**Background**

An agricultural equipment brand sells crop sprayers through its dealers and wants a battery-powered spraying drone for farms and contractors who treat fields too wet, steep or small for a tractor. A contract manufacturer will build it. That firm has machining, presswork, welding, moulding, casting, composites, finishing and electronics assembly, with approved suppliers for the rest. Two people carry the drone by pickup, refill it at the field's edge and fly again within minutes.

**Goals**

- Carry 40 litres (40 kg) of liquid.
- Spray up to 14 L/min over a band at least 6 m wide, with droplet size adjustable in flight independently of flow.
- Hover fully loaded for 0.12 hours on one battery, drawing at most 11.7 kW with the sprayer off.
- Land under control after any one rotor stops.
- Report the remaining liquid to within 1 litre.
- Sense obstacles ahead and behind, and send the pilot video.

**Constraints**

- Volume: 50,000 a year.
- Ready to fly: within 3.5 × 3.5 m.
- Folded by hand without tools: within 1,200 × 900 × 950 mm, rotors included.
- Mass with battery, without liquid: at most 52 kg.
- Stands full on a 15-degree slope, and survives a 2 g landing when full. The liquid stays secured under 1.5 g upward.
- Filling opening at least 80 mm wide.
- IP55. It is rinsed daily and wetted by crop chemicals, some of them abrasive suspensions.
- It takes the brand's existing battery: 52.22 V, 30 Ah, 12.1 kg, 255 × 220 × 340 mm with its handle. The battery is lowered in from above, has blade contacts facing down under an overhanging head, and releases its latches from the handle.

## Design

**Lift inside 3.5 metres**

I budget 52 kg with the battery, so 92 kg at take-off. The pack holds 52.22 × 30 = 1,567 Wh. At 11.7 kW that lasts 0.134 hours, so there is little to waste.

Four large single rotors would fit the square and hover most cheaply, but when one stops the machine falls. Eight rotors in a flat ring survive that. At 1.375 m each, though, the ring spans about 4.7 m. I therefore stack eight 1,375 mm rotors in pairs on four arms. The pods stand about 1,690 mm apart in front, 1,620 behind and 1,430 fore and aft, so the drone spans about 1,690 + 1,375 = 3,065 mm, a few more with the rotors' lean. The lower rotors work in the upper ones' wash, and I accept that loss.

Each pair lifts 226 N through 1.48 m² of disc, which ideally takes 1.8 kW, or 7.1 kW for four. Eight motors at 28 A draw 11.7 kW, so battery to air must be 61% efficient.

I estimate hover at 1,260 rpm and about 9 N m. The motors are bought frameless outrunners rated at 15 N m, 18 at peak. Thrust goes with speed squared, so 1,800 rpm at 18 N m lifts twice the weight. They drive the blades directly; gearing would put eight gear sets in dust and spray. Each turns in two sealed 6805 bearings, 39 mm between centres, and a fan on the bell draws air through the windings.

The blades are moulded in glass-filled nylon and pivot on 10 mm shoulders for folding. Each rises 40 mm toward its tip, so that centrifugal pull works against the bending from lift.

**Arms that fold past each other**

At full thrust a front arm lifts 451 N at 768 mm from its hinge, or 347 N m. At the mouth of its root socket the lever is 618 mm. A 50 × 45 mm tube there sees 279 N m / 4,220 mm³ = 66 MPa, easy for carbon fibre. An aluminium tube of that size would weigh about 580 g against 335.

The weight of arm and pod takes an estimated 47 N m off the hinge. The remaining 300 N m acts across eyes 48 mm apart, so each carries 6.3 kN. The roots are die-cast aluminium with bronze bushes on a 12 mm pin.

Front arms fold rearward and rear arms forward, 119 degrees each. The rear hinges sit 127 mm higher and all the hinges lean, so the folded tubes cross with their axes about 225 mm apart in height.

For the lock I weigh a threaded sleeve against an over-centre lever. The sleeve needs many turns on four arms and can be left half done. The lever draws the root against a hardened stop pin with 1.2 kN of preload, set by a screw in its link. It shuts 5 degrees past centre, a spring clip grips the stop pin, and a sensor reports the lock.

**A frame round the tank and battery**

One casting for the whole frame would be over half a metre long. A carbon sandwich means hand work 50,000 times a year. I split the frame into two die-cast ends and extruded beams. The ends are one casting, turned over at the rear. Casting suits their forks, lugs and bosses; milling, reaming and tapping finish the fits and threads. The side beams are 26 × 60 mm three-cell extrusions, and the middle cell carries the power cables. Fitted sleeves round the corner screws take the shear. The lugs there are 8.5 mm thick. At 7 mm I estimate 125 MPa at their roots at full thrust, over the usual 160 / 1.5 = 107; 8.5 mm brings it to 125 × 7 / 8.5 = 103. That is too close for an estimate, as are the arm eyes' 105 at their bores: notches and fatigue have to be worked out for both before release, and metal added where they fall short. The screws' heads lie inside, because nuts there would touch the battery.

The tank sits between the beams. Slung underneath, it would raise frame and rotors some 200 mm and cost stability. Its liquid lies about 60 mm ahead of the centre and the battery about 190 mm behind, so the two nearly balance. Emptying shifts the centre of gravity roughly 50 mm, which the rotors trim.

The landing hoops are bent 25.4 × 1.6 mm aluminium tube, 452 mm apart. If a 2 g landing comes down on two feet, each takes 902 N. At the rear that acts 81 mm from the leg's top: 73 N m / 670 mm³ = 109 MPa, against about 170 at yield. That ignores help from the crossbars.

**Forty litres that must be weighed**

A float misreads whenever the drone tilts, so I weigh the tank. It is blow-moulded HDPE, which resists the chemicals, and its shell comes out in one piece. Three welded feet rest on 50 kg load cells; three points share the load in only one way. The sockets are open funnels and cannot hold the tank down, so four welded keepers hang outside the beams, each with a bolt standing clear in its window. They carry nothing until the tank lifts. The filler's strainer is 97 mm wide at its mouth.

Shaft seals wear in abrasive suspensions. Each of the two pumps therefore drives its impeller by magnets through a closed wall, leaving only static O-rings. The impeller's carbon bush still runs in the liquid; its wear is to be tested, and silicon carbide tried if it is short-lived. A 38 mm impeller at 10,000 rpm has a rim speed of 20 m/s, ideally 4 bar; I need 1.2 bar at 8 L/min.

Pressure nozzles tie droplet size to flow. Spinning discs free it. A 90 mm disc at 10,000 rpm has a rim speed of 47 m/s, and 0.133 kg/s × 47 m/s × 0.045 m = 0.28 N m, the motor's rating. The discs hang under the rear rotors, where the wash spreads the spray. Each lance hangs on a fixed 19 mm tube that passes through the hollow lower motor shaft and carries hose and wires.

**Power, signals and water**

The battery drops on to a blade socket on the rear power board. The socket takes 700 A for 10 s; eight motors at peak need 616, and the sprayer adds 22. Whether the pack gives as much has to be asked of the brand. Two cable trunks in the side beams feed the front rotors, 56 A each in hover. The controllers sit in finned die-cast cases beside the motors, which keeps the phase leads short. Rotor feeds have no fuse, because a blown one would stop a sound rotor. But a short could set the drone alight, so each needs a slow fuse well above its 77 A peak. Whether it blows before the pack's own protection cuts off all eight rotors is to be tested. Each throttle has its own line and a bus as second path; to the rear rotors the two run through different beams. Foam walls close the nose and rear frame round the cables.

Radars, stereo cameras and link are bought modules. The pilot camera weighs 40 g; even 10 mm off its axis it needs only 0.004 N m of the tilt motor's 0.03.

**Building and servicing**

The frame is bolted up first, then come the legs, the electronics and the front radar. Arms arrive from a bench with motors and controllers fitted and hang on their pins. The belly cover follows with its cameras. The tank comes with its pumps and is lowered in; the other covers and the battery go last. To remove the tank, one takes off the top cover, the battery, four keeper bolts, a plug and two hoses.

**What holds and what does not**

- 40 litres: to be tested on moulded tanks; I estimate 40.1, with almost nothing spare.
- 14 L/min: expected, 16 by calculation; the pumps' real flow is to be measured. Independent droplet size: missed at the fine end. At 14 L/min the motors' torque holds the discs to about 11,300 rpm; I estimate that 14,000 rpm serves only 4.8 L/min each. For 7 there, the motors must give more than the liquid's 0.117 kg/s × 66 m/s × 0.045 m = 0.35 N m. That is 513 W, or about 10 A before losses, so fuses, plugs and leads must grow to match. The spectrum is to be tested.
- 6 m band: to be tested.
- 0.12 hours and 11.7 kW: at 92 kg, 0.134 hours and 11.7 kW. But pieces and wires add up to about 57 kg, not 52. At 97 kg the draw is about 12.7 kW, which misses the limit, and the time falls to 0.124 hours with no reserve. Until 5 kg comes out, the power target is missed and the time is to be tested. Even then the motors alone take 11.7 kW by estimate and the electronics come on top, so rather more than 5 kg must go, and the draw has to be measured.
- 52 kg with battery: missed, about 57 by the tally. The 5 kg, and whatever the fuses and stronger disc motors add, must come out of castings, mouldings and cables; each one's share, and the strength it leaves, has to be worked out.
- One rotor out: thrust suffices: a lone rotor lifts at least 188 N at its rated 15 N m; with the opposite pod matched to it, the others carry 288 N each of their 451, at 97 kg; control is to be tested.
- Liquid within 1 litre: to be tested.
- Obstacle sensing and video: fitted; range to be tested.
- 3.5 m square: met, about 3.1 m across.
- Folded size: missed. The body fits, at about 1,064 × 795 × 835 mm, but straight lower blades stand out to about 1,525 mm unless they are sprung in and strapped. Four straps in the box, one for each lower rotor, are to hold them in and come off before flight, so that no loose end can reach the blades. Whether the strapped blades stay within 900 mm, and bear the bend in storage without keeping a set, is to be tested. The locks open by hand, with 1.2 kN × 2.3 mm / 73 mm = 38 N and 13 for the clip.
- 15-degree slope: met; with the centre of gravity about 530 mm up, it tips at 23 degrees.
- 2 g landing: met for the legs on two feet, by calculation, with about 115 MPa even at 97 kg; on one foot the same sum gives 230, over yield, so the tube needs about 3 mm of wall unless the crossbars prove to share the load. That landing and the joints are to be tested.
- 1.5 g upward: 44 kg × 9.81 × 1.5 = 647 N. The keepers should hold it; beyond about 2 g I expect the HDPE to begin yielding. To be tested.
- 80 mm filler: met, 97 mm.
- Battery: missed as drawn; the guides stand 254.4 mm apart and the pack is 255 wide. Each must give up about 1 mm, and the brand confirm where the pack's grooves and blades lie.
- IP55: to be tested, above all at the slit foam walls and the open motors, whose windings must be encapsulated.
- 50,000 a year: the processes suit it; the line's capacity is to be tested.

Two more weak spots are mine. The blade roots need fatigue tests. There is also no wired emergency stop. Nobody could reach one among turning rotors, so the pilot's remote needs a stop button that cuts all eight controllers through its own receiver.

The model that follows has no rotor fuses, stop button, blade straps or stronger disc motors yet, and the 5 kg is still in it. I cannot release it for flight without the fuses, the stop button and proof that the lugs and arm eyes are strong enough, nor for sale until the weight, strapped blades, battery guides and disc motors are settled and the tests named above are passed.

design.py (build123d, millimetres) builds the pieces and their assembly, and ends with product, the parts list, where each made piece names the folder of its shop programs. Its other words: bodies: what moves as one, the first standing still; joins: how the copies of a body hold; joints: a tree, each at 0 in the pose drawn; stops: copies that meet at the end of a range; loops: pins that close a linkage; order: each copy with the way it comes from, and how far; show: about six seconds of the product at work; bends: pressed aside as the other moves; limbs: a latch, tab or flap that bends as part of its piece; carries: the load of its use; yearly: how many are made in a year; spec: the ratings, loads, sizes and flows of such a product; drives: what moves each axis; tools: tool points with their payload; balances: it walks, flies, swims or balances; harnesses: wires and cables with their ends, holds and runs, cut to length. Part 1 of 5:

FILE: design.py
"""Coaxial crop-spraying drone, 40 litres: four folding arms, eight rotors, two atomizers. The nose points to -Y."""
import functools
import math
from collections import defaultdict, namedtuple

from build123d import *


ADD, CUT, KEEP = Mode.ADD, Mode.SUBTRACT, Mode.INTERSECT
HERE, FLIP, HALF_TURN = Location(), Rot(180, 0, 0), Rot(0, 0, 180)
BOTH, SIDES = (1, -1), {"right": 1, "left": -1}
PITCH, THIN_NUT = {2: 0.4, 2.5: 0.45, 3: 0.5, 4: 0.7, 5: 0.8, 6: 1, 8: 1.25, 33: 2}, {5: 2.7, 6: 3.2}
Bore = namedtuple("Bore", "at along d depth kind blind sink", defaults=("drill", False, 0))  # kind: drill, tap, ream or face; sink: countersink


def sin(degrees):
    return math.sin(math.radians(degrees))


def cos(degrees):
    return math.cos(math.radians(degrees))


def tan(degrees):
    return math.tan(math.radians(degrees))


def polar(r, count, first=0):
    return [(r * cos(first + 360 * k / count), r * sin(first + 360 * k / count)) for k in range(count)]


def around(count, first=0):
    return [Rot(0, 0, first + 360 * k / count) for k in range(count)]


def point(place, x=0, y=0, z=0):
    return (place * Pos(x, y, z)).position


def way(place, x=0, y=0, z=0):
    return (point(place, x, y, z) - place.position).normalized()


def facing(at, z_dir):
    return Plane(at, z_dir=z_dir).location


# ---- Layout
HINGE_X, AZIMUTH, FOLD, TUBE_OFFSET = 218, 34.5, 119, 10
FRONT_FRAME = Pos(0, -289, 474) * Rot(-12, 0, 0)
REAR_FRAME = Pos(0, 293, 601) * Rot(-7, 0, 0) * FLIP  # the same casting, turned over
REACH = {"front": 768, "rear": 726}  # hinge to rotor axis
POD_ROLL = {"front": 16, "rear": -3}
POD_CANT, CANT_X = 4, -60
ROTOR_R = 687.5
COVE, SHUT_OFF = 1.2, 3  # mouldings: radius of inside corners, lean where the mould's halves shut on each other

# ---- End frame: a channel that opens toward -Y, with a fork at each end
WEB_Y, WEB, WEB_END, LIP_Y, EAR_X, EAR_Y = 27, 3, 172, -40, 237, -76
FORK_THROAT, FORK_CORNER, FORK_Y = 32, 10, -14
FORK_GAP, FRAME_IN, FRAME_OUT, FRAME_DRAFT = 60, 29.2, 36, 0.75
FORK_BREAK = 0.4  # chamfer on the forks' milled edges
FRAME_BAYS, BAY_DEPTH, TIE_AT, TIE_PEG, TIE_H = [(-93, -47), (-33, 33), (47, 93)], 2.6, (128, -16), 4.8, 4.5
LUG, LUG_Y, LUG_ROOT = 8.5, 71, 0.762  # the lugs stand on both flanges; a bull mill rounds their outer roots
DOWEL_D, DOWEL_L, DOWEL_BODY, DOWEL_BORE = 9, 9, 11.5, 6.2  # fitted sleeves take a corner's shear, 3.4 kN each at full thrust
SENSOR_AT, BEAM_TIES, HOSE_TIE, HOSE_RISE = (179.5, -28), (64, 215, 330), (458, -20), 25
LUG_HOLES = [(42, 26), (37, -20.5), (62, -9.5)]
FLANGE_HOLES = [(x, -28) for x in (-100, -40, 40, 100)]
POWER_BOSSES = [(x, z) for x in (-104, -32, 32, 104) for z in (-21, 21)]
POWER_Y, CHANNEL_X = 16, 111
CHANNEL_HOLES = {"arm": (-16, 17.3, 15), "trunk": (-7, -5, 13), "lock": (-16, -23.7, 3), "mast": (-30, -22, 3), "lead": (-66, 10, 4.4)}  # y, z, diameter

# ---- Beams, cradles, battery bay
BEAM_X, BEAM_W, BEAM_H, BEAM_WALL, BEAM_CELL, BEAM_Z = 142, 26, 60, 2, 11, -3
BOLT_WALL, DUCT_WALL, CRADLE_LAND, SPACER_D, SPACER_L = 3, 1.6, 4, 10, 25  # walls at the frames' lugs, beside the duct and under the cradles' screws
DUCT_X = BEAM_X + (BEAM_W + DUCT_WALL - CRADLE_LAND) / 2
DUCT_SIZE, DUCT_DRAFT = (BEAM_W - 5, 2 * BEAM_CELL + 4, 4), 3
BEAM_FROM, BEAM_TO = (point(frame, 0, WEB_Y, BEAM_Z) for frame in (FRONT_FRAME, REAR_FRAME))
BEAM = Plane(BEAM_FROM, x_dir=(1, 0, 0), z_dir=Vector(1, 0, 0).cross(BEAM_TO - BEAM_FROM)).location
BEAM_L, BEAM_GAP = (BEAM_TO - BEAM_FROM).length, 0.8
MIDDLE_AT, MIDDLE_W, MIDDLE_H, MIDDLE_PORT = point(BEAM, 0, 374, 0), 16, 50, 20.5
CRADLE_Y, CRADLE_T, CRADLE_WALL, CRADLE_HOLES, CRADLE_GAP, CRADLE_PAD = 164, 20, 2.4, (58, 76), 27.5, (22, 16, 2)
CRADLE_FOOT, CRADLE_JAW = 8, 8
CATCH_Y, CATCH_ROOT, CATCH_Z, CATCH_TIP, CATCH_W, CATCH_OUT, CATCH_SWING = 173, 571, 608, 614, 12, 1.5, 3.2
GUIDE_Y, GUIDE_W, GUIDE_RAIL, GUIDE_Z = 189, 64, 27, (367, 620)
GUIDE_HOLES = [point(BEAM, 0, y, z) for y, z in ((447, -20), (479, -20), (473, 20))]
BATTERY_X, BATTERY_Y, BATTERY_Z, BATTERY_HEAD = 127, (119, 257), (378, 700), (338, 664)
CELL_ALONG, CELL_HOLES, CELL_BALL, FOOT_T = 146, (-24, 24), 6, 2.5
FOOT_L, FOOT_W, FOOT_DEPTH, FOOT_FLARE, FOOT_PLAY = 36, 28, 11, 9, 2  # the slots place the tank and let it shrink and grow 4 mm between its feet
# Four keepers hang from the tank outside the side beams. A bolt stands clear in each one's window, so that the cells weigh freely and the tank cannot lift off them.
KEEPER_ALONG, KEEPER_X, KEEPER_DROP = (204, 320), 174.5, 45.5  # along the beam, from the middle, from the tank down to the bolt
KEEPER_W, KEEPER_T, KEEPER_BAR, KEEPER_RIB = 40, 4.4, 18, 22
KEEPER_PLATE, KEEPER_PLATE_L, KEEPER_PLATE_T = (-35, 17), 66, 3
KEEPER_LIFT, KEEPER_SAG, KEEPER_PLAY = 1.5, 4, 3  # room under, over and beside the bolt
KEEPER_BOLT_D, KEEPER_SHOULDER, KEEPER_THREAD, KEEPER_HEAD = 10, 10, 15, 4.5
RIVET_NUT_D, RIVET_NUT_FLANGE, RIVET_NUT_THREAD = 9, 1.5, (-4, -12)

# ---- Landing gear
LEG_D, LEG_WALL, LEG_BEND, LEG_LEAN, TRACK = 25.4, 1.6, 80, 7, 452
LEG_RAKE, SKID_RISE, SKID_RAMP = {"front": 11, "rear": 15}, 91, 35
SOCKET_Y, SOCKET_DEPTH, SOCKET_SEAT, SOCKET_BOLT, SOCKET_FLANGE = -7, 66, 14, 52, 4
SOCKET_HOLES = [(x, y) for x in (-27, 27) for y in (-23, 23)]
CROSSBAR_D, CROSSBAR_WALL, CROSSBAR_Z = 17.462, 1.5, {"front": 255, "rear": 214}
TEE_SCREWS, TEE_T, TEE_BOSS, TEE_HALF, TEE_REACH = [(21, 17), (25, -17)], 6, 12.2, 27, 52

# ---- Hinge and lock, about the hinge pin: X runs out along the arm, which folds toward +Y
PIN_D, BUSH_D, BUSH_L, BUSH_FLANGE = 12, 16, 9, 1.4
ROOT_H, ROOT_GAP, ROOT_END, ROOT_SEAT, ROOT_SCREW, ROOT_STOP, ROOT_SOCKET_R, ROOT_BOSS = 28.5, 19.5, 150, 77, 122, 16, 28, 34.5
EYE_R, ROOT_BORE = 18, 50.2  # full thrust pulls the lower eye with 6.3 kN: 40 MPa beside the bush, 105 at its bore
LEVER_AT, BARREL_AT, STOP_AT, STOP_D = (42, -51.5), (90, -51.5), (14.3, -35), 8
CRANK, LEVER_SHUT, LEVER_H, LEVER_BACK, LEVER_PIN_L, LINK_T, LINK_END = 58, 5, 30, 10, 70, 12, 86
BARREL_D, BARREL_FLAT, BARREL_LUG = 12, 4.2, 11
LINK_L = (Vector(BARREL_AT) - Vector(LEVER_AT) + Vector(CRANK, 0).rotate(Axis.Z, -LEVER_SHUT)).length
# Shut, the lever lies 5 degrees past centre and the link's line 2.3 mm past the pivot: to open, the lock must stretch 0.1 mm, by 1.1 kN.
CLIP_AT = (Vector(STOP_AT) - Vector(LEVER_AT)).rotate(Axis.Z, LEVER_SHUT)  # a spring clip in the lever's back also snaps over the stop pin
CLIP_H, CLIP_T, CLIP_W, CLIP_THROAT = 9, 0.6, 10, 7.2
TUBE_D, TUBE_BORE, BAND_X, SCREW_SEAT = 50, 45, (153, 185), 33

# ---- Pod, about its centre: Z is the rotor axis, X points away from the hinge
TUBE = Pos(CANT_X, 0, 0) * Rot(0, POD_CANT, 0)
SEAT_Z, PLATE_Z, BASE_X, BASE_Y, BASE_HOLE = 48, 41, 44, 30, 35
BASE_MOUTH, BASE_SEAT, BASE_SCREWS = -118, -52, (-100, -68)
GUARD_R, GUARD_SHIFT, GUARD_BAND, GUARD_H, GUARD_MOUTH, GUARD_WALL = 78, 10, 31, 73, 60.5, 2.5
GUARD_SCREWS, GUARD_SEAT = [(43, 20), (43, -20)], 50
ESC_X, ESC_L, ESC_W, ESC_H, ESC_LAMP, BOARD_T = -50, 136, 65, 18, -58, 1.6
ESC_FINS, BASE_VENTS = (-36, -29, 2, 9, 16, 23, 30), [(x, y) for x in (-24, -12, 0) for y in (-15, 15)]
BRIDGE_ROWS, PAD_X, PAD_SIZE, PAD_T, PAD_GAP = (-12, 0, 12), 18, (36, 32), 1.5, 1.2  # lands that cool the transistors
ESC_HOLES = [(x, y) for x in (-45, 38) for y in (-24.5, 24.5)]
FLANGE_Y, ESC_GASKET_T, HEADER_X, HEADER_Z = BASE_Y - 2, 3, ESC_L / 2 + 2, 5.5  # the gasket is squeezed to 2 mm; a sealed header closes the case's end

# ---- Motor, from its seat on the base
MOTOR_HOLES = polar(28.5, 4, 45)
BEARING_D, SHAFT_D, BEARING_W, SHAFT_BORE = 37, 25, 7, 20.5  # 6805 bearings
CARRIER_H, CARRIER_FLOOR = 46, 4
STATOR_D, STATOR_BORE, STATOR_Z, STATOR_H, SLOTS, POLES = 100, 76, 17, 33, 36, 42
BELL_D, BELL_BORE, BELL_Z, HUB_Z, HUB_TOP = 112, 107, 15, 56, 70
FAN_D, FAN_Z, FAN_T, FAN_VANES, FAN_SCREWS = 132, 66.5, 2, 24, polar(42, 2, 90)
PIVOT_X, PIVOT_D, CLAMP_SCREWS = 42, 10, polar(22, 2, 90)
ROOT_R, ROOT_T, WASHER_T, CLAMP_T = 16, 10, 1.5, 6
WAVE_T, WAVE_GAP = 0.3, 1.4  # the wave spring is 1.9 high when free: 200 N, or 0.5 N m of friction on a blade
CLAMP_Z = HUB_TOP + ROOT_T + 2 * WASHER_T + WAVE_GAP
BLADE_FOLD, BLADE_LAND, BLADE_CAMBER = 123, 1.2, 0.04
# station, leading edge, chord, pitch angle, thickness, rise
BLADE_ROWS = [(24, 14, 28, 0, 7.4, 0), (55, 15.5, 32, 3, 7.2, 0), (95, 19, 47, 10, 6.8, 0), (140, 28, 78, 17, 6.2, 2),
              (190, 36, 102, 18, 5.6, 6), (245, 37, 104, 16, 5.2, 11), (305, 34, 96, 14, 4.8, 16), (370, 30, 85, 12, 4.4, 22),
              (435, 26, 74, 11, 4, 27), (500, 22, 63, 10, 3.6, 32), (560, 17, 52, 9, 3.2, 36), (610, 10, 39, 8, 2.6, 39),
              (ROTOR_R - PIVOT_X, -6, 20, 7, 1.8, 40)]

# ---- Lance and atomizer, in the pod's coordinates
CENTRE_D, CENTRE_WALL, CENTRE_Z, CENTRE_SCREWS, FLANGE_T = 19.05, 1.2, (-201, -30), polar(27, 2), 4.5
STEADY_D, STEADY_W = 25.4, 3.97  # R1212 bearing between the centre tube and the turning shaft
FLANGE_HALF, CENTRE_PIN_Z, CENTRE_PEG_Z, CENTRE_HOLE = 18.4, -36, -171.5, 4.1  # screws and pegs enter the tube's wall
LANCE_T, LANCE_WALL, LANCE_TOP, NECK_R = 19, 2.2, -150, 17
HEAD_X, HEAD_Z, HEAD_R, HEAD_MOUTH, HEAD_FLOOR, FEED_Z = -70, -312, 27, -10.5, -42, -62
LANCE_SIDE = [(20, -192, 4), (21, -222, 30), (-12, -322, 8), (-70, -316), (-92, -300, 6), (-20, -192, 4)]
LANCE_GAP, LANCE_SCREWS = 0.3, [(15, -197), (-15, -197), (-62, -276), (-26, -306)]
VALVE_AT, INLET_Z, INLET_BOSS, INLET_BORE, INLET_RISE, INLET_L = (-3, 0, -236), -52, 31, 10.15, 60, 20
DISC_R, DISC_Z, DISC_TEETH = 45, -74, 36
DRIVE_FLATS, DRIVE_DEPTH = 6, 3  # on the atomizer's shaft
DISC_MOTOR_L = 42  # 0.28 N m spins 8 L/min at 10,000 rpm, and up to 4.8 L/min at 14,000 for the finest drops
HOSE_D, PORT_BORE, BARB_D, BARB_L, VALVE_PEGS = 10, 5.5, 8, 10, [(-11.5, -228), (4.5, -244)]
HEAD_JOINT, HEAD_SCREW_Z, HEAD_TOP_SCREW, HEAD_SCREW_SEAT, HEAD_MOTOR_SCREWS = -33, -37, -6.5, 28, polar(12.5, 2, 90)

# ---- Tank: corners of its two bodies on the +X side, which the skin rounds by TANK_R
TANK_R, TANK_COVE, TANK_WALL, TANK_SEAM = 14, 3, 2.4, -120
TANK_SHOULDER = [(24, -120, 710), (168, -120, 710), (194, -120, 684), (194, -120, 586), (-30, -120, 586), (-30, -120, 682),
                 (24, 72, 706), (165, 72, 706), (190, 70, 682), (190, 70, 637.3), (162, 98, 682), (162, 98, 644.86), (-30, 98, 644.86), (-30, 98, 669), (-30, 72, 678),
                 (24, -160, 709), (150, -160, 709), (193, -152, 680), (193, -152, 587), (158, -190, 668), (158, -190, 588),
                 (30, -190, 668), (30, -190, 588), (-30, -168, 668), (-30, -156, 679), (-30, -168, 587.5)]
TANK_BELLY = [(120, -120, 660), (120, -120, 360), (104, -120, 292), (74, -120, 252), (117, 56, 656), (117, 56, 360), (104, 66, 656), (104, 70, 360),
              (96, 70, 292), (70, 70, 256), (119, -176, 574), (118.5, -206, 500), (118.5, -202, 384), (96, -234, 500), (96, -234, 400), (99, -186, 308)]
# The belly stands 8 mm clear of the beams, and the shoulder 7 of the battery. Two sunk panels stiffen each side of the belly; full, it bulges 2 mm.
TANK_PANELS = [[(-92, 540), (-78, 490), (110, 490), (110, 590)], [(-66, 446), (-52, 396), (110, 396), (110, 446)]]  # they run out at the back, as the mould draws
TANK_PANEL_X, TANK_PANEL_DRAFT = 127.5, 1
FILLER_LEAN = 10
FILLER = Pos(108, TANK_SEAM, 716) * Rot(0, FILLER_LEAN, 0)
NECK_D, NECK_H, CAP_D, CAP_H, GASKET_T, NECK_PITCH = 106, 50, 124, 20, 2, 6
THREAD_Z, THREAD_H, THREAD_CREST, THREAD_FLANKS, THREAD_BREAK, CAP_BORE = 38, 3, 0.9, (15, 35), 8, 113  # buttress thread, 2.5 mm engaged
CAP_LUGS, LUG_ARC = 6, 26  # the cap's turn of thread is six lugs, each under a slot for the mould's steel
SUMP = Pos(0, TANK_SEAM, 252) * Rot(math.degrees(math.atan(4 / 190)), 0, 0) * Pos(0, 150, -TANK_R)  # on the tank's floor
PUMP_DROP, PUMP_X, OUTLET_D, PUMP_SCREWS = 37, 30, 25, polar(31, 4)
FILTER_Y, FILTER_DEPTH, PLUG_D, PLUG_L, SCREEN_D = -60, 58, 33, 12, 29  # the screen comes out downward with the drain plug
FILTER = SUMP * Pos(0, FILTER_Y)
VOLUTE_H, OUTLET_AT, BELL_H, MAGNET_FLAT = 16, (17, 46, 8), 36, 4.3
VOLUTE_FLOOR, VANE_GAP, SPINDLE_L, MOTOR_PILOT = 3, 0.8, 38, 16
CARBON_D, CARBON_Z, THRUST_T, END_FLOAT = 6, (9.9, 34.9), 1, 0.2  # the impeller's bush runs between two ceramic rings
PANEL = Plane((0, 70 + TANK_R, 332), x_dir=(-1, 0, 0), z_dir=(0, 1, 0)).location  # on the tank's back
METER_SCREWS, METER_PORT, PANEL_BOSS = [(0, 20), (0, -20)], (18, 30, 13), 10
BOX, BOX_SIZE, BOX_WALL, BOX_GAP, BOX_TOP = Pos(66, 0), (62, 78), 2.6, 1.4, 19  # the tank board's sealed box
BOX_SCREWS = [(x, y) for x in (-17, 17) for y in (-42.5, 42.5)]
TANK_BOARD_Z, TANK_BOARD_SIZE, TANK_BOARD_HOLES, ROUND_SOCKET_H = 6.5, (54, 70), [(-21, -14), (21, -14), (0, 30)], 16
LEVEL_AT = (56, 70 + TANK_R, 276)

# ---- Nose: corners on the +X side, which the skin rounds by NOSE_R
NOSE_R, NOSE_WALL, NOSE_SEAM, COVER_SEAM, BELLY_END, COVER_END = 8, 2.5, -436, 530, -336.5, -205
SEAM_GAP, SEAM_TAPE, SEAM_DRAFT = 0.7, 1, 0.6  # sponge tape is squeezed between the covers' edges
FOAM_T, FOAM_PRESS, BULKHEAD_Y = 6, 1.5, -344  # foam walls close the nose and the rear frame and grip the cables
NOSE_HOLES = {f"{hand} {name}": (side * x, z, d) for hand, side in SIDES.items()
              for name, (x, z, d) in {"arm": (74, 506, 14), "trunk": (128, 483, 13), "lock": (100, 496, 3), "cell": (108, 536, 3)}.items()} | {"middle cell": (-100, 536, 3)}
NOSE_BODY = [(122, -478, 497), (138, -462, 497), (120, -461, 436), (135.5, -448, 436), (136, -432, 436), (108, -426, 402), (108, -330, 402), (136, -330, 436),
             (108, -450, 546), (140, NOSE_SEAM, 530), (140, -330, 530), (112, -330, 556)]
NOSE_WINGS = [(128, -420, 530), (110, -420, 545), (180, -190, 530), (176, -190, 544), (146, -190, 576)]
NOSE_CROWN = [(72, -442, 568.7), (72.3, -435, 569), (78, -462, 528), (94, -432, 528), (73, -318, 569), (94, -296, 528)]
NOSE_CHIN = [(97, -452, 404), (119, -452, 404), (92, -456, 432), (123, -456, 432), (95, -428, 403), (121, -428, 403), (90, -420, 432), (127, -420, 432)]
NOSE_BOLTS, NOSE_LUG, CROWN_Z, BELLY_Z = [(65, 557), (-65, 557)], -432, 577, 394
LAMP_X, LAMP_Y, LAMP_Z, LAMP_W, LAMP_H, LAMP_PITCH = 106, -488, 515, 62, 28, 32
DECK_Z, DECK_T, BOARD_Z, BRACKET_Z, BRACKET_T = 448, 3, 455, 571, 4
DECK_HALF, DECK_RIBS, BULKHEAD_X = 107, (-70, 0, 70), 143.5
HUB_BOARD_Y, HUB_BOARD_HOLES = -422, [(x, y) for x in (-110, -36, 36, 110) for y in (-22, 22)]
MODULE_Y, MODULE_X, MODULE_HOLES = -370, {"Spray": -76, "Avionics": 0, "Radio": 76}, [(-27, 8), (27, 8)]
# The flight controller stands on four dampers, tuned near 100 Hz against the motors' buzz; it filters the rotors' own orders out by their reported speeds.
AVIONICS_SIZE, DAMPERS, DAMPER_H = (82, 48), [(x, y) for x in (-37, 37) for y in (-14, 20)], 8
LINK_DECK, LINK_AERIALS = 5, {"right": (28, -3), "left": (28, 18)}
BELLY_SCREWS = [(x, y) for x in (-70, 70) for y in (-394, -356)]
COVER_SCREWS = [(x, y) for x in (-58, 58) for y in (-414, -338)]
RADAR_Y, RADAR_D, RADAR_BASE_H, RADOME_H, RADAR_SCREWS = -372, 112, 32, 123, polar(36, 3, 270)
REAR_RADAR_X, REAR_RADAR_DROP = 86, 70
ANTENNA_X, ANTENNA_Y, ANTENNA_L = 100, -382, 84
CAMERA_AT, GIMBAL_SCREWS, GIMBAL_X, TILT_SCREWS = (9, -396, 352), [(-26, 0), (2, 0)], (-41, 17), polar(8, 2, 90)
STEREO_Y, STEREO_SCREWS = -436, [(-55, -420), (55, -420)]
SIDE_CAP = Pos(136, -400, 436) * Rot(0, 90 + math.degrees(math.atan(4 / 94)), 0) * Pos(-20, 0, NOSE_R)
SIDE_CAP_SCREWS = polar(12, 2, 90)
MAST_H, STAY_SCREWS = 44, [(0, 0), (0, 28)]
MODULE_SIZE, HUB_BOARD_SIZE, POWER_BOARD_SIZE, ESC_BOARD_SIZE, LAMP_BOARD_SIZE = (66, 48), (230, 54), (220, 54), (130, 59), (54, 24)
LAMP_DEPTH, LAMP_DRAFT, LAMP_SCREWS = 14, 5, polar(8, 2, 90)

# ---- The boards' sockets. They are numbered J1, J2, ... in this order; the nets run from pin 1.
Socket = namedtuple("Socket", "kind x y angle nets")
VOLTS, HOVER_AMPS, PHASE_AMPS, DISC_AMPS = 52.22, 28, 45, 8
POWER, CAN, ROTOR_CAN, SPRAY_CAN = ["+52V", "GND"], ["CANH", "CANL"], ["CANH_ROTORS", "CANL_ROTORS"], ["CANH_SPRAY", "CANL_SPRAY"]
SPRAY_LINES = SPRAY_CAN + ["DISC_R", "VALVE_R", "DISC_L", "VALVE_L"]
VIDEO, PHASES = ["USB_DP", "USB_DM"], ["U", "V", "W"]
RADIO_SERIAL, SPRAY_SERIAL = ["TO_RADIO", "FROM_RADIO"], ["TO_SPRAY", "FROM_SPRAY"]
THROTTLES = {end: [f"PWM_{end[0].upper()}{level}{hand}" for hand in "RL" for level in "UL"] for end in ("front", "rear")}
TERMINAL_X, TERMINAL_H, LUG_T, POST_X = (-6.5, 6.5), 14, 1.5, (-12, 12)  # plus and minus
PIN_HOLES = {  # of sockets that are pieces of their own, and of wires: the places of each pole's holes, their size, and the circle that their pads fill
    "XT90": [([(x, 0)], 5, 9) for x in (-5.45, 5.45)],
    "posts": [([(x + u, v) for u, v in [(0, 0)] + polar(5.8, 4, 45)], 4, 20) for x in POST_X] + [([(0, y)], 0.9, 1.6) for y in (-1.5, 1.5)],
    "terminals": [([(x + u, v) for u, v in polar(3.6, 4, 45)], 2.4, 12) for x in TERMINAL_X],
    "header": [([(0, y)], 3.6, 6.6) for y in (3.5, 11.5, -20.5, -12.5, -4.5)] + [([(x, y)], 0.8, 1.6) for x in (-1.5, 1.5) for y in (19, 22)],
    "M12 power": [([at], 1.7, 3) for at in polar(3.6, 4, 45)],
    "M8 3": [([at], 0.9, 1.6) for at in polar(2, 3, 90)],
    "M8 4": [([at], 0.9, 1.6) for at in polar(2, 4, 45)],
    "link": [([(2.5 * k - 7.5, 0)], 0.9, 1.6) for k in range(6)],
    "pair": [([(x, 0)], 0.8, 1.8) for x in (-1.5, 1.5)],
}


def fed(branch):
    """12 V behind the branch's own fuse, and ground."""
    return [f"+12V_{branch}", "GND"]


def rotor_sockets(end, signal_places):
    """Each rotor's supply, and its two throttle paths."""
    sockets = {}
    for level, x, place in zip(("upper", "lower"), (50, 64), signal_places):
        sockets |= {level: Socket("XT90", x, 0, 90, POWER), f"{level} signals": Socket("GH", *place, ROTOR_CAN + [f"PWM_{end}{level[0].upper()}#", "GND"])}
    return sockets


def both_hands(sockets):
    """Sockets on the right of a board, and their like on the left; # in a net stands for R or L."""
    return {f"{hand} {name}": s._replace(x=side * s.x, nets=[net.replace("#", hand[0].upper()) for net in s.nets]) for hand, side in SIDES.items() for name, s in sockets.items()}


LOCK_NETS, FLIGHT = ["+3V3", "GND", "LOCK_#"], ["+12V_FLIGHT", "GND"]
BUS_LINK, THROTTLE_LINK = ROTOR_CAN + CAN, fed("SPARE") + THROTTLES["rear"]  # through the right and the left beam
JUMPERS = {"buses": FLIGHT + BUS_LINK + RADIO_SERIAL + SPRAY_SERIAL, "throttles": THROTTLE_LINK + THROTTLES["front"] + ["GND"],
           "radio": fed("RADIO") + RADIO_SERIAL + VIDEO, "spray": fed("SPRAY") + SPRAY_SERIAL + ["GND"]}  # five ways, so that it fits no load cell's socket
SOCKETS = {
    "Controller board": {"header": Socket("header", 60, 0, 0, POWER + PHASES + ROTOR_CAN + ["PWM", "PWM_BACK"])},
    "Power board": {
        "battery": Socket("posts", 0, 0, 0, POWER + CAN), "tank": Socket("Micro-Fit", -42, -19, 0, ["PUMPS", "GND"] + SPRAY_CAN),
        "radar": Socket("XH", 45, -19, 0, fed("RADAR") + CAN), "spray": Socket("GH", -56, -21, 0, SPRAY_LINES),
        "right link": Socket("GH", 70, -21, 0, BUS_LINK), "left link": Socket("GH", -70, -21, 0, THROTTLE_LINK),
        **both_hands(rotor_sockets("R", [(90, 9, 0), (101, 9, 0)]) | {
            "trunk": Socket("terminals", 78, -5, 90, POWER), "lance": Socket("Micro-Fit", 62, 18, 0, ["LANCE_#", "GND", "DISC_#", "+12V_VALVE_#", "VALVE_#", ""]),
            "lock": Socket("GH", 94, -21, 0, LOCK_NETS), "antenna": Socket("GH", 83, -21, 0, fed("MAST_#") + CAN)})},
    "Distribution board": {
        **{name: Socket("GH", x, 21, 0, JUMPERS[name]) for name, x in (("spray", -62.5), ("buses", -20), ("throttles", 0), ("radio", 62))},
        "radar": Socket("XH", 21, 21, 0, fed("RADAR") + CAN), "stereo": Socket("GH", 24, -22, 0, fed("STEREO") + CAN),
        "camera": Socket("GH", 0, -22, 0, fed("CAMERA") + VIDEO), "tilt": Socket("GH", -20, -22, 0, fed("TILT") + CAN),
        "right link": Socket("GH", 74, -21, 0, BUS_LINK), "left link": Socket("GH", -74, -21, 0, THROTTLE_LINK),
        **both_hands(rotor_sockets("F", [(77, -6, 90), (77, 6, 90)]) | {
            "trunk": Socket("terminals", 102, 0, 0, POWER), "lock": Socket("GH", 78, 21, 0, LOCK_NETS), "lamp": Socket("GH", 90, -21, 0, ["+12V_LAMPS", "LAMP"])})},
    "Avionics board": {"buses": Socket("GH", -20, -17, 0, JUMPERS["buses"]), "throttles": Socket("GH", 0, -17, 0, JUMPERS["throttles"])},
    "Radio board": {"radio": Socket("GH", -14, -17, 0, JUMPERS["radio"]), "module": Socket("link", 0, 8, 0, ["+3V3", "GND"] + RADIO_SERIAL + VIDEO)},
    "Spray board": {"spray": Socket("GH", 13.5, -17, 0, JUMPERS["spray"]), "rear": Socket("GH", -20.5, -17, 0, SPRAY_LINES),
                    **{name: Socket("GH", x, -17, 0, ["+3V3", "GND", f"CELL{k}_P", f"CELL{k}_N"]) for k, (name, x) in enumerate((("right", 24.5), ("left", -8.5), ("middle", 2.5)), 1)}},
    "Tank board": {"supply": Socket("M12 power", 0, -7, 0, POWER + SPRAY_CAN),
                   "left": Socket("M8 3", 19.5, -27, 0, POWER + ["SPEED_L"]), "right": Socket("M8 3", 6.5, -27, 0, POWER + ["SPEED_R"]),
                   "level": Socket("M8 4", -6.5, -27, 0, ["+12V", "GND", "LEVEL", ""]), "meter": Socket("M8 4", -19.5, -27, 0, ["+12V", "GND"] + SPRAY_CAN)},
    "Lamp board": {"hub": Socket("pair", 0, 0, 0, ["+12V_LAMPS", "LAMP"])},
}


# ---- Features. Each is added to, cut from or kept of the part that is being built.
def outline(corners):
    """A sketch through corners (x, y) or (x, y, radius)."""
    spots = [Vector(c[0], c[1]) for c in corners]
    turns = []
    for before, here, after, corner in zip(spots[-1:] + spots, spots, spots[1:] + spots, corners):
        if len(corner) < 3 or not corner[2]:
            turns.append([here])
            continue
        a, b = (before - here).normalized(), (after - here).normalized()
        half = a.get_angle(b) / 2
        turns.append([here + a * corner[2] / tan(half), here + (a + b).normalized() * corner[2] * (1 / sin(half) - 1), here + b * corner[2] / tan(half)])
    edges = []
    for turn, following in zip(turns, turns[1:] + turns):
        if len(turn) == 3:
            edges.append(Edge.make_three_point_arc(*turn))
        if (following[0] - turn[-1]).length > 1e-6:
            edges.append(Edge.make_line(turn[-1], following[0]))
    face = Face(Wire(edges))
    return face if face.normal_at().Z > 0 else outline(corners[::-1])


def rect(w, h, r=0, x=0, y=0):
    return [(x + i * w / 2, y + j * h / 2, r) for i, j in ((-1, -1), (1, -1), (1, 1), (-1, 1))]


def span(x0, x1, y0, y1, r=0):
    return [(x0, y0, r), (x1, y0, r), (x1, y1, r), (x0, y1, r)]


def mirrored(half, about="Y"):
    """The whole of an outline that is symmetric about the sketch's X or Y."""
    i, j = (-1, 1) if about == "Y" else (1, -1)
    return half + [(i * x, j * y, *r) for x, y, *r in half[::-1]]


def inset(corners, by):
    spots = [Vector(c[0], c[1]) for c in corners]
    hand = math.copysign(1, sum(a.cross(b).Z for a, b in zip(spots, spots[1:] + spots)))
    moved = []
    for before, here, after, corner in zip(spots[-1:] + spots, spots, spots[1:] + spots, corners):
        a, b = (Vector(0, 0, hand).cross(side).normalized() for side in (here - before, after - here))
        to = here + (a + b) * by / (1 + a.dot(b))
        moved.append((to.X, to.Y, *(max(r - by, 1) for r in corner[2:] if r)))
    return moved


def spot(axis, u, v, w):
    """Sketches across X are drawn in (y, z), across Y in (x, z), across Z in (x, y); w runs along the axis."""
    return Vector({"X": (w, u, v), "Y": (u, w, v), "Z": (u, v, w)}[axis])


def pattern(solid, at, mode):
    add([place * solid for place in (at if isinstance(at, list) else [at])], mode=mode)


def prism(corners, start, end, draft=0, axis="Z"):
    """A sketch at start, extruded to end; with draft it narrows on the way."""
    plane = Plane(spot(axis, 0, 0, start), x_dir=spot(axis, 1, 0, 0), z_dir=spot(axis, 0, 0, end - start))
    up = plane.y_dir.dot(spot(axis, 0, 1, 0))
    sketch = outline([(u, up * v, *r) for u, v, *r in corners])
    return plane * extrude(sketch, abs(end - start), taper=draft, mode=Mode.PRIVATE).solid()


def pad(corners, start, end, draft=0, axis="Z", mode=ADD, at=HERE):
    pattern(prism(corners, start, end, draft, axis), at, mode)


def cove(radius, level, axis="Z"):
    """Rounds all edges that lie on one level."""
    along = Axis((0, 0, 0), spot(axis, 0, 0, 1))
    fillet(faces().filter_by(along).filter_by_position(along, level - 0.01, level + 0.01).edges(), radius)


def pocket(corners, start, floor, draft, radius, axis="Z", at=HERE):
    """A cut whose floor meets its walls in a radius."""
    with BuildPart(mode=Mode.PRIVATE) as room:
        pad(corners, start, floor, draft, axis)
        cove(radius, floor, axis)
    pattern(room.part.solid(), at, CUT)


def twin_pad(corners, half, draft=1, axis="Z", mode=ADD, at=HERE, middle=0):
    """Extruded both ways from a parting plane."""
    with BuildPart(mode=Mode.PRIVATE) as twin:
        for side in BOTH:
            pad(corners, middle, middle + side * half, draft, axis)
    pattern(twin.part.solid(), at, mode)


def ring(profile, mode=ADD, at=HERE):
    """A profile (radius, z) revolved about Z."""
    pattern(revolve(Plane.XZ * outline(profile), Axis.Z, mode=Mode.PRIVATE).solid(), at, mode)


def posts(centres, d, start, end, draft=0, axis="Z", mode=ADD, at=HERE):
    """Round bosses or holes, d across at start; they narrow toward end by draft, or widen if it is negative."""
    length = abs(end - start)
    places = [at * facing(spot(axis, u, v, start), spot(axis, 0, 0, end - start)) for u, v in centres]
    ring([(0, 0), (d / 2, 0), (d / 2 - length * tan(draft), length), (0, length)], mode, places)


def post(d, start, end, draft=0, axis="Z", mode=ADD, at=HERE):
    posts([(0, 0)], d, start, end, draft, axis, mode, at)


def sleeve(d, bore, start, end, mode=ADD, at=HERE):
    ring(span(bore / 2, d / 2, start, end), mode, at)


def drilled_depth(bore):
    """Length of the full diameter; a blind thread has three pitches of plain hole under it."""
    return bore.depth + (3 * PITCH[bore.d] if bore.blind and bore.kind == "tap" else 0)


def drill(bores):
    tools = []
    for bore in bores:
        r = bore.d / 2
        core = r - PITCH[bore.d] / 2 if bore.kind == "tap" else r
        mouth = [(bore.sink / 2 + 0.5, -0.5), (r, bore.sink / 2 - r)] if bore.sink else [(r, -0.5)]
        profile = [(0, -0.5), *mouth, (r, bore.depth)]
        if bore.blind and bore.kind == "tap":
            profile += [(core, bore.depth), (core, drilled_depth(bore))]
        profile.append((0, drilled_depth(bore) + bore.blind * core / tan(59)))
        tools.append(facing(bore.at, bore.along) * revolve(Plane.XZ * outline(profile), Axis.Z, mode=Mode.PRIVATE).solid())
    add(tools, mode=CUT)


def faceted(corners, radius, symmetric=True):
    """A body with flat facets over the corners, grown by radius so that every edge is round."""
    spots = corners + [(-x, y, z) for x, y, z in corners] * symmetric
    with BuildPart(mode=Mode.PRIVATE) as body:
        ConvexPolyhedron(spots)
        offset(amount=radius, kind=Kind.ARC)
    return body.part.solid()


# ---- Frame and landing gear. With raw=True a function gives the piece before it is machined.
def flange_face(x, y, side):
    """A place on the outside of an end frame's flange, Z pointing out of it."""
    z = FRAME_OUT - (WEB_Y - y) * tan(FRAME_DRAFT)
    return Plane((x, y, side * z), x_dir=(side, 0, 0), z_dir=(0, -sin(FRAME_DRAFT), side * cos(FRAME_DRAFT))).location


def hinge(side):
    """A hinge in its end frame."""
    return Rot(0, 90 - 90 * side, 0) * Pos(HINGE_X, 0, 0) * Rot(0, 0, -AZIMUTH)


def leg_x(z):
    return TRACK / 2 - (z - LEG_D / 2) * tan(LEG_LEAN)


FRAMES, UNDERSIDE = {"front": FRONT_FRAME, "rear": REAR_FRAME}, {"front": -1, "rear": 1}
SOCKET_X = {end: leg_x((frame * flange_face(0, SOCKET_Y, UNDERSIDE[end])).position.Z) for end, frame in FRAMES.items()}
MAST_X = SOCKET_X["front"] + SOCKET_HOLES[0][0]  # the masts use the holes that the front frame has for its legs


def socket_seat(end, side):
    return FRAMES[end] * flange_face(side * SOCKET_X[end], SOCKET_Y, UNDERSIDE[end])


def hoop_place(side):
    return Pos(side * TRACK / 2, 0, LEG_D / 2) * Rot(0, -side * LEG_LEAN, 0)


def leg(end, side):
    """Where a leg's axis meets the frame, Z running up the leg."""
    return Pos(socket_seat(end, side).position) * Rot(0, -side * LEG_LEAN, 0) * Rot(UNDERSIDE[end] * LEG_RAKE[end], 0, 0)


def tee_place(end, side):
    """Where a crossbar meets a leg: X along the crossbar, the leg in the XZ plane."""
    top, up = leg(end, side).position, way(leg(end, side), z=1)
    return Plane(top - up * (top.Z - CROSSBAR_Z[end]) / up.Z, x_dir=(-side, 0, 0), z_dir=(0, up.Y, up.Z)).location


def frame_pin_bores():
    return [Bore(point(hinge(side), *at) + (0, 0, FRAME_OUT), (0, 0, -1), d, 2 * FRAME_OUT, "ream") for at, d in (((0, 0), PIN_D), (STOP_AT, STOP_D), (LEVER_AT, STOP_D)) for side in BOTH]


def frame_jig_bores():
    bores = [Bore((x, WEB_Y, z), (0, -1, 0), 3, WEB_Y - POWER_Y, "tap") for x, z in POWER_BOSSES]
    for end, side in UNDERSIDE.items():
        faces = [flange_face(x, y, side) for x, y in FLANGE_HOLES]
        faces += [flange_face(i * SOCKET_X[end], SOCKET_Y, side) * Pos(x, y) for i in BOTH for x, y in SOCKET_HOLES]
        bores += [Bore(face.position, way(face, z=-1), 4, 7.5, "tap") for face in faces]
        bores += [Bore((side * BEAM_X, y, z), (-side, 0, 0), DOWEL_D, LUG, "ream") for y, z in LUG_HOLES]
    stops = [point(hinge(i), *STOP_AT) for i in BOTH]  # their open mouths are countersunk
    bores += [Bore(flange_face(at.X, at.Y, side).position, (0, 0, -side), STOP_D - 0.5, 1, sink=STOP_D + 2 * FORK_BREAK) for at in stops for side in BOTH]
    cable_holes = [(flange_face(i * TIE_AT[0], TIE_AT[1], side), TIE_PEG) for i in BOTH for side in BOTH] + [(flange_face(i * MAST_X, SOCKET_Y, -1), 9) for i in BOTH]
    cable_holes += [(flange_face(i * SENSOR_AT[0], SENSOR_AT[1], -1), 3.4) for i in BOTH]
    return bores + [Bore(face.position, way(face, z=-1), d, 7.5) for face, d in cable_holes]


def make_end_frame(raw=False):
    run = (WEB_Y - EAR_Y + 1) * tan(FRAME_DRAFT)
    with BuildPart() as frame:
        channel = [(WEB_Y, FRAME_OUT), (EAR_Y - 1, FRAME_OUT - run), (EAR_Y - 1, FRAME_IN + run), (WEB_Y - WEB, FRAME_IN + WEB * tan(FRAME_DRAFT), 1.5)]
        pad(mirrored(channel, "X"), -EAR_X - 2, EAR_X + 2, axis="X")
        pad(mirrored([(EAR_X + 1, WEB_Y), (EAR_X - 1, EAR_Y, 11), (HINGE_X - 6, EAR_Y, 12), (160, LIP_Y, 20)]), -40, 40, mode=KEEP)
        gap = [(WEB_Y + 1, FRAME_IN - tan(FRAME_DRAFT)), (EAR_Y - 1, FRAME_IN + run)]
        for side in BOTH:
            pad(mirrored(gap, "X"), side * WEB_END, side * (EAR_X + 3), axis="X", mode=CUT)
            # way for the trunk cables into the side beam
            pad(rect(*DUCT_SIZE, side * DUCT_X, BEAM_Z), WEB_Y, WEB_Y - WEB, -DUCT_DRAFT, "Y", CUT)
            pad(span(side * (BEAM_X - LUG), side * (BEAM_X + 1), -FRAME_OUT, FRAME_OUT, 1.5), WEB_Y, LUG_Y, 1, "Y")
        thin = FRAME_IN + BAY_DEPTH + (WEB_Y - LIP_Y) * tan(FRAME_DRAFT)
        for left, right in FRAME_BAYS:  # the flanges are thinned between the tapped holes
            pad(span(left, right, -thin, thin, 2), LIP_Y, WEB_Y - WEB, FRAME_DRAFT, "Y", CUT)
        pad([(49, 36), (LUG_Y + 1, 36), (LUG_Y + 1, -2)], -150, 150, axis="X", mode=CUT)
        posts(POWER_BOSSES, 7, POWER_Y, WEB_Y - WEB, -2, "Y")
        if not raw:
            for side in BOTH:
                pad(span(side * BEAM_X, side * (BEAM_X + 2), WEB_Y, LUG_Y + 1, LUG_ROOT), -40, 40, mode=CUT)
                fork = span(side * (HINGE_X - FORK_THROAT), side * (EAR_X + 20), -FORK_GAP / 2, FORK_GAP / 2, FORK_CORNER)
                lead_in = mirrored([(side * (EAR_X - FORK_BREAK + out), FORK_GAP / 2 + out) for out in (-1, 3)], "X")
                for corners in (fork, lead_in):
                    pad(corners, FORK_Y, WEB_Y + 1, axis="Y", mode=CUT)
                    pad(corners, WEB_Y - FORK_BREAK, WEB_Y + 1, -45, "Y", CUT)
            drill(frame_pin_bores() + frame_jig_bores())
    return frame.part


def beam_place(side):
    return BEAM * Pos(side * (BEAM_X + BEAM_W / 2), 0, 0)


def cradle_place(end, side):
    """On the side beam, level with the folded tube; X points away from the beam."""
    return FRAMES[end] * Pos(side * (BEAM_X + BEAM_W), CRADLE_Y, 0) * Rot(0, 0, 90 - 90 * side)


def hose_mount(side):
    return beam_place(side) * Plane((side * BEAM_W / 2, *HOSE_TIE), x_dir=(0, cos(HOSE_RISE), sin(HOSE_RISE)), z_dir=(side, 0, 0)).location


def keeper_place(side, along):
    """Under the rising back of the tank's shoulder, X pointing outward."""
    over_beam = RISING_SEAT.to_local_coords(point(BEAM, side * KEEPER_X, along, BEAM_H / 2))
    at = RISING_SEAT.from_local_coords((over_beam.X, over_beam.Y, CELL_BALL + FOOT_T))
    return Plane(at, x_dir=(side, 0, 0), z_dir=RISING_SEAT.z_dir).location


def keeper_seat(side, along):
    """On the beam's outer face behind a keeper's window, Z pointing outward."""
    return keeper_place(side, along) * Pos(BEAM_X + BEAM_W - KEEPER_X, 0, -KEEPER_DROP) * Rot(0, 90, 0)


BEAM_SECTION = rect(BEAM_W, BEAM_H, 3)
BEAM_CELLS = [span(DUCT_WALL - BEAM_W / 2, BEAM_W / 2 - CRADLE_LAND, -BEAM_CELL, BEAM_CELL, 1)]  # the trunk's duct, which no screw enters
BEAM_CELLS += [span(BOLT_WALL - BEAM_W / 2, BEAM_W / 2 - wall, side * (BEAM_CELL + BEAM_WALL), side * (BEAM_H / 2 - BEAM_WALL), 1)
               for side, wall in zip(BOTH, (BEAM_WALL, CRADLE_LAND))]
BEAM_MITRES = [-(normal := way(BEAM.inverse() * frame, y=1)).Z / normal.Y for frame in FRAMES.values()]  # run along the beam for each mm of height
CORNER_BOLTS = [point(frame, 0, y, z) for frame in FRAMES.values() for y, z in LUG_HOLES]
MIDDLE_BOLTS = [MIDDLE_AT + (0, 0, side * MIDDLE_PORT) for side in BOTH]
DOWEL_R = DOWEL_D / 2 - 0.015
DOWEL_OUTSIDE = [(DOWEL_R - 0.4, -DOWEL_L), (DOWEL_R, 0.4 - DOWEL_L), (DOWEL_R, 0), (DOWEL_BODY / 2, 0), (DOWEL_BODY / 2, BEAM_W - BOLT_WALL + 0.3)]


def beam_bores(side):
    def wall(at, face):
        return (face * BEAM_W / 2, *tuple(point(BEAM.inverse(), *at))[1:]), (-face, 0, 0)

    bores = [Bore(*wall(at, side), d, depth) for d, depth in ((6.2, BEAM_W), (SPACER_D + 0.1, CRADLE_LAND + 2)) for at in MIDDLE_BOLTS]
    bores += [Bore(*wall(at, side), DOWEL_BODY + 0.2, CRADLE_LAND + 1) for at in CORNER_BOLTS] + [Bore(*wall(at, -side), DOWEL_D, BOLT_WALL + 1, "ream") for at in CORNER_BOLTS]
    bores += [Bore(*wall(point(cradle_place(end, side), z=z), side), 4, CRADLE_LAND + 1, "tap") for end in FRAMES for z in CRADLE_HOLES]
    bores += [Bore(*wall(at, -side), 3.3, 4) for at in GUIDE_HOLES] + [Bore(*wall(hose_mount(side).position, side), TIE_PEG, CRADLE_LAND + 2)]
    bores += [Bore(*wall(keeper_seat(side, along).position, side), RIVET_NUT_D + 0.1, BEAM_WALL + 1) for along in KEEPER_ALONG]
    return bores + [Bore((0, CELL_ALONG + y, BEAM_H / 2), (0, 0, -1), 3.3, 4) for y in CELL_HOLES] + [Bore((0, y, BEAM_H / 2), (0, 0, -1), TIE_PEG, 4) for y in BEAM_TIES]


def make_right_beam():
    with BuildPart() as beam:
        pad(BEAM_SECTION, -30, BEAM_L + 30, axis="Y")
        for cell in BEAM_CELLS:
            pad(cell, -30, BEAM_L + 30, axis="Y", mode=CUT)
        ends = [(BEAM_GAP + z * BEAM_MITRES[0], z) for z in (35, -35)] + [(BEAM_L - BEAM_GAP + z * BEAM_MITRES[1], z) for z in (-35, 35)]
        pad(ends, -20, 20, axis="X", mode=KEEP)
        drill(beam_bores(1))
    return beam.part


def make_beam_dowel():
    """Its shoulder clamps the beam's inner wall to the frame's lug, and its spigot fits the reamed holes of both."""
    return turned([(DOWEL_BORE / 2, -DOWEL_L), *DOWEL_OUTSIDE, (DOWEL_BORE / 2, DOWEL_OUTSIDE[-1][1])])


def make_left_beam():
    with BuildPart() as beam:
        add(make_right_beam())
        mirror(about=Plane.YZ, mode=Mode.REPLACE)
    return beam.part


# The load cells' balls have their centres on these planes, under the level front and the rising back of the tank's shoulder.
LEVEL_SEAT, RISING_SEAT = (Plane((0, TANK_SEAM, 586), z_dir=(0, -rise, 1)).offset(-TANK_R - FOOT_T - CELL_BALL) for rise in (-1 / 35, 0.27))
CELL_H = (LEVEL_SEAT.origin - point(BEAM, 0, CELL_ALONG, BEAM_H / 2)).dot(LEVEL_SEAT.z_dir) / way(BEAM, z=1).dot(LEVEL_SEAT.z_dir)
MIDDLE_TOP = (RISING_SEAT.origin - MIDDLE_AT).dot(RISING_SEAT.z_dir) / RISING_SEAT.z_dir.Z - CELL_H
MIDDLE_SECTION = mirrored([(MIDDLE_W / 2, MIDDLE_TOP, 1), (MIDDLE_W / 2, MIDDLE_TOP - 3, 1), (4.3, MIDDLE_TOP - 4, 1), (4.3, MIDDLE_PORT - 3, 2), (1.5, MIDDLE_PORT - 6, 2),
                           (1.5, 6 - MIDDLE_PORT, 2), (4.3, 3 - MIDDLE_PORT, 2), (4.3, -MIDDLE_H / 2, 2)])

MIDDLE_BORES = [Bore((i * BEAM_X, 0, j * MIDDLE_PORT), (-i, 0, 0), 5, 11, "tap", True) for i in BOTH for j in BOTH]
MIDDLE_BORES += [Bore((x, 0, MIDDLE_TOP), (0, 0, -1), 3.3, 7, blind=True) for x in CELL_HOLES]


def make_middle_beam():
    with BuildPart() as beam:
        pad(MIDDLE_SECTION, -BEAM_X, BEAM_X, axis="X")
        drill(MIDDLE_BORES)
    return beam.part


def hoop_corners():
    """The hoop's centre line (y, z) from the front socket to the rear one, before its corners are bent round."""
    halves = []
    for end in FRAMES:
        out, rake = UNDERSIDE[end], LEG_RAKE[end]
        top = point(hoop_place(1).inverse() * leg(end, 1), z=-SOCKET_SEAT)
        centre = top.Y + out * ((top.Z - LEG_BEND) * tan(rake) - LEG_BEND / cos(rake))
        half = (90 - rake - SKID_RAMP) / 2
        y, z = centre + out * LEG_BEND / sin(half) * sin(rake + half), LEG_BEND - LEG_BEND / sin(half) * cos(rake + half)
        halves.append([(top.Y, top.Z), (y, z), (y - out * (SKID_RISE - z) / tan(SKID_RAMP), SKID_RISE)])
    return halves[0] + halves[1][::-1]


HOOP_BORES = [Bore(point(hoop_place(1).inverse() * leg(end, 1), LEG_D / 2, 0, -SOCKET_BOLT), (-1, 0, 0), 4.2, LEG_D) for end in FRAMES]


def make_landing_hoop():
    with BuildPart() as hoop:
        with BuildLine() as path:
            FilletPolyline([(0, y, z) for y, z in hoop_corners()], radius=LEG_BEND)
        with BuildSketch(Plane(path.wire() @ 0, x_dir=(1, 0, 0), z_dir=path.wire() % 0)):
            Circle(LEG_D / 2)
            Circle(LEG_D / 2 - LEG_WALL, mode=CUT)
        sweep(path=path.wire())
        drill(HOOP_BORES)
    return hoop.part


def socket_bores(end, side):
    seat = leg(end, side).inverse() * socket_seat(end, side)
    bores = [Bore(point(seat, x, y), way(seat, z=1), 4.5, SOCKET_FLANGE) for x, y in SOCKET_HOLES]
    return bores + [Bore((18, 0, -SOCKET_BOLT), (-1, 0, 0), 4.2, 36)]


def leg_socket(end, side, raw):
    seat = leg(end, 1).inverse() * socket_seat(end, 1)
    top = Plane(seat.position, x_dir=way(seat, x=UNDERSIDE[end]), z_dir=way(seat, z=-1))

    def body(wall):
        mouth, head = (outline(inset(corners, wall)) for corners in (rect(32, 32.4, 14.5), rect(35, 62, 12)))
        return loft([Pos(0, 0, -SOCKET_DEPTH) * mouth, top * head], ruled=True, mode=Mode.PRIVATE)

    with BuildPart() as socket:
        add(body(0))
        loft([top * outline(rect(64, 66, 5)), Pos(0, 0, -SOCKET_FLANGE / top.z_dir.Z) * (top * outline(rect(63.6, 65.6, 4.8)))], ruled=True)
        fillet(next(face for face in socket.faces() if face.inner_wires()).inner_wires().edges(), COVE)
        with BuildPart(mode=CUT):  # cored from above, round the tube's sleeve
            add(body(2.2))
            pad(rect(60, 90), 2 - SOCKET_BOLT, 30, mode=KEEP)
            post(LEG_D + 4.5, 3 - SOCKET_SEAT, -SOCKET_DEPTH, -0.6, mode=CUT)
            pad(rect(60, 21), -SOCKET_DEPTH, 3 - SOCKET_SEAT, 1, mode=CUT)
        post(LEG_D + 0.1, -SOCKET_SEAT, -SOCKET_DEPTH - 1, -0.5, mode=CUT)
        if not raw:
            drill(socket_bores(end, 1))
        if side < 0:
            mirror(about=Plane.YZ, mode=Mode.REPLACE)
    return socket.part


def make_right_front_socket(raw=False):
    return leg_socket("front", 1, raw)


def make_left_front_socket(raw=False):
    return leg_socket("front", -1, raw)


def make_right_rear_socket(raw=False):
    return leg_socket("rear", 1, raw)


def make_left_rear_socket(raw=False):
    return leg_socket("rear", -1, raw)


def crossbar_half(end):
    return math.floor(leg_x(CROSSBAR_Z[end]) - 14)


HANGER_X = (REAR_RADAR_X + 7, REAR_RADAR_X - RADAR_BASE_H - RADOME_H - 7)
CROSSBAR_BORES = [Bore((x, 0, CROSSBAR_D / 2), (0, 0, -1), 3.3, 4) for x in HANGER_X]


def make_front_crossbar(end="front"):
    with BuildPart() as bar:
        with BuildSketch(Plane.YZ):
            Circle(CROSSBAR_D / 2)
            Circle(CROSSBAR_D / 2 - CROSSBAR_WALL, mode=CUT)
        extrude(amount=crossbar_half(end), both=True)
    return bar.part


def make_rear_crossbar():
    with BuildPart() as bar:
        add(make_front_crossbar("rear"))
        drill(CROSSBAR_BORES)
    return bar.part


TEE_LEAN = Rot(0, LEG_LEAN, 0)


def tee_skin(side):
    with BuildPart() as skin:
        ring(mirrored([(0, TEE_HALF + 0.5), (LEG_D / 2 + 2.5, TEE_HALF)], "X"), at=TEE_LEAN)
        ring([(0, 0), (CROSSBAR_D / 2 + 2.5, 0), (CROSSBAR_D / 2 + 2.5, TEE_REACH), (0, TEE_REACH + 0.2)], at=Rot(0, 90, 0))
        pad([(8, 25), (25, 24, 5), (38, 6), (40, -6), (29, -24, 5), (4, -25)], 0, side * TEE_T, 2, "Y")
    return skin.part


def tee_half(side, hole):
    """Half a clamp round leg and crossbar; a gap of 0.6 is left for the screws to draw it shut."""
    with BuildPart() as tee:
        add(tee_skin(side))
        post(LEG_D + 0.1, -40, 40, mode=CUT, at=TEE_LEAN)
        post(CROSSBAR_D, 0, 60, axis="X", mode=CUT)
        pad(rect(140, 100), side * 0.3, -side * 30, axis="Y", mode=CUT)
        if side > 0:
            posts(TEE_SCREWS, 8.4, TEE_BOSS, TEE_T - 1, -1, "Y")
        else:
            posts(TEE_SCREWS, 8.4, -TEE_T, -20, -1, "Y", CUT)
        posts(TEE_SCREWS, hole, 0, side * (TEE_BOSS - 1.5), 0.6, "Y", CUT)
    return tee.part


def make_tee_cap():
    return tee_half(-1, 4.5)


def make_tee_body():
    return tee_half(1, 3.4)


def cradle_reach(back=0):
    """From the beam's face to the axis of the folded tube, so far back from the cradle's middle."""
    folded = hinge(1) * Rot(0, 0, FOLD)
    start, along = point(folded, 0, -TUBE_OFFSET), way(folded, x=1)
    return start.X + along.X * (CRADLE_Y - back - start.Y) / along.Y - BEAM_X - BEAM_W


CRADLE_BORES = [Bore((CRADLE_FOOT, 0, z), (-1, 0, 0), 4.5, CRADLE_FOOT) for z in CRADLE_HOLES]


def make_arm_cradle(raw=False):
    """Its jaws take the folded tube; the lug at its throat stops the arm's root."""
    tip, throat = cradle_reach() + 23, cradle_reach(CRADLE_T) - ROOT_SOCKET_R + 0.1
    jaw, top = CRADLE_GAP + CRADLE_JAW, CRADLE_HOLES[-1] + 8
    mouth = mirrored([(tip, CRADLE_GAP), (throat, CRADLE_GAP, 19)], "X")
    shape = [(0, top), (CRADLE_FOOT, top), (CRADLE_FOOT, jaw, 3), (tip, jaw, 2), *mouth, (tip, -jaw, 2), (throat - 7, -jaw, 22), (0, 20)]
    with BuildPart() as cradle:
        twin_pad(shape, CRADLE_T / 2, 0.6, "Y")
        twin_pad([(CRADLE_FOOT - 1, jaw - 1), (CRADLE_FOOT - 1, CRADLE_HOLES[0] - 5), (throat, jaw - 1)], 1.5 + COVE, 1, "Y")  # gusset
        for side in BOTH:
            face, web = side * CRADLE_T / 2, side * 1.5
            pocket(inset(span(CRADLE_FOOT, tip + 9, jaw, top + 9, 3), -CRADLE_T / 2 * tan(0.6)), face, web, 0.6, COVE, "Y")
            with BuildPart(mode=CUT) as bays:
                pad(inset([(0, jaw), (tip, jaw), (tip, -jaw), *shape[-2:]], CRADLE_WALL), face, web, 1, "Y")
                pad(inset(mouth, -CRADLE_WALL), web, face, 1, "Y", CUT)
                pad(rect(CRADLE_WALL, 80, 0, throat / 2), web, face, 1, "Y", CUT)
                fillet(bays.edges().filter_by(Axis.Y, tolerance=5), COVE + 0.1)
                cove(COVE, web, "Y")
            pocket(inset(span(0, CRADLE_FOOT, jaw - CRADLE_WALL, top, CRADLE_WALL + 1.5), CRADLE_WALL), face, side * 3.1, 1, COVE, "Y")
            for low, high in ((jaw + 1.5, CRADLE_HOLES[0] - 3), (CRADLE_HOLES[0] + 3, CRADLE_HOLES[1] - 3)):
                pocket(inset(span(CRADLE_WALL, CRADLE_FOOT - CRADLE_WALL, low, high), 0.2), side * (3.1 + COVE), web, 1, 0.8, "Y")
        twin_pad([(throat, -7), (throat, 7), (throat - 6, 7), (throat - 6, -7)], CRADLE_T, 0.6, "Y")
        if not raw:
            drill(CRADLE_BORES)
    return cradle.part


def make_cradle_pad():
    """Two of these grip the folded tube."""
    length, width, thickness = CRADLE_PAD
    with BuildPart() as grip:
        pad(rect(length, width, 3), 0, thickness)
    return grip.part


def make_right_battery_guide():
    """A ribbed rail on the beam's inner face, with a ledge under the battery."""
    face, (low, high) = BATTERY_X + 0.2, GUIDE_Z
    holes = [(at.Y, at.Z) for at in GUIDE_HOLES]
    with BuildPart() as guide:
        pad(span(GUIDE_Y - GUIDE_W / 2, GUIDE_Y + GUIDE_W / 2, low, high, 5), BEAM_X, face, 1, "X")
        pad(span(GUIDE_Y - 28, GUIDE_Y + 28, BATTERY_Z[0] - 4, BATTERY_Z[0], 1), face, face - 16, 0.5, "X")
        pad(span(-1.8, 1.8, low + 4, high - 4, 1), face, face - 5, 1, "X", at=[Pos(0, GUIDE_Y + side * GUIDE_RAIL) for side in BOTH])
        roots = guide.faces().filter_by_position(Axis.X, face - 0.1, face + 0.1).sort_by(SortBy.AREA)[-1].inner_wires()
        fillet(roots.edges(), COVE)
        pocket(rect(28, 26.8, 2), BEAM_X, face + 2.5, 1, COVE, "X", [Pos(0, GUIDE_Y + side * 15, low + 16 + 28.8 * k) for side in BOTH for k in range(6)])
        pocket(span(GUIDE_Y - 29.2, GUIDE_Y + 29.2, low + 175.5, high - 2.8, 2), BEAM_X, face + 2.5, 1, COVE, "X")
        posts(holes, 13.5, BEAM_X, face + 1, -1, "X")
        posts(holes, 9, BEAM_X - 3, face, -1, "X", CUT)
        posts(holes, 4.5, BEAM_X, face, axis="X", mode=CUT)
        leaf, slot = CATCH_W / 2, CATCH_W / 2 + 1.5  # the catch that holds the battery down
        pad(mirrored([(slot, CATCH_TIP + 1.5), (slot, CATCH_ROOT), (leaf, CATCH_ROOT), (leaf, CATCH_TIP)]), face, face + 2.5, 1, "X", CUT, Pos(0, CATCH_Y))
        pad([(face, CATCH_Z), (face - CATCH_OUT, CATCH_Z), (face - CATCH_OUT, CATCH_Z + 1.5), (face, CATCH_TIP)], CATCH_Y - leaf, CATCH_Y + leaf, axis="Y")
    return guide.part
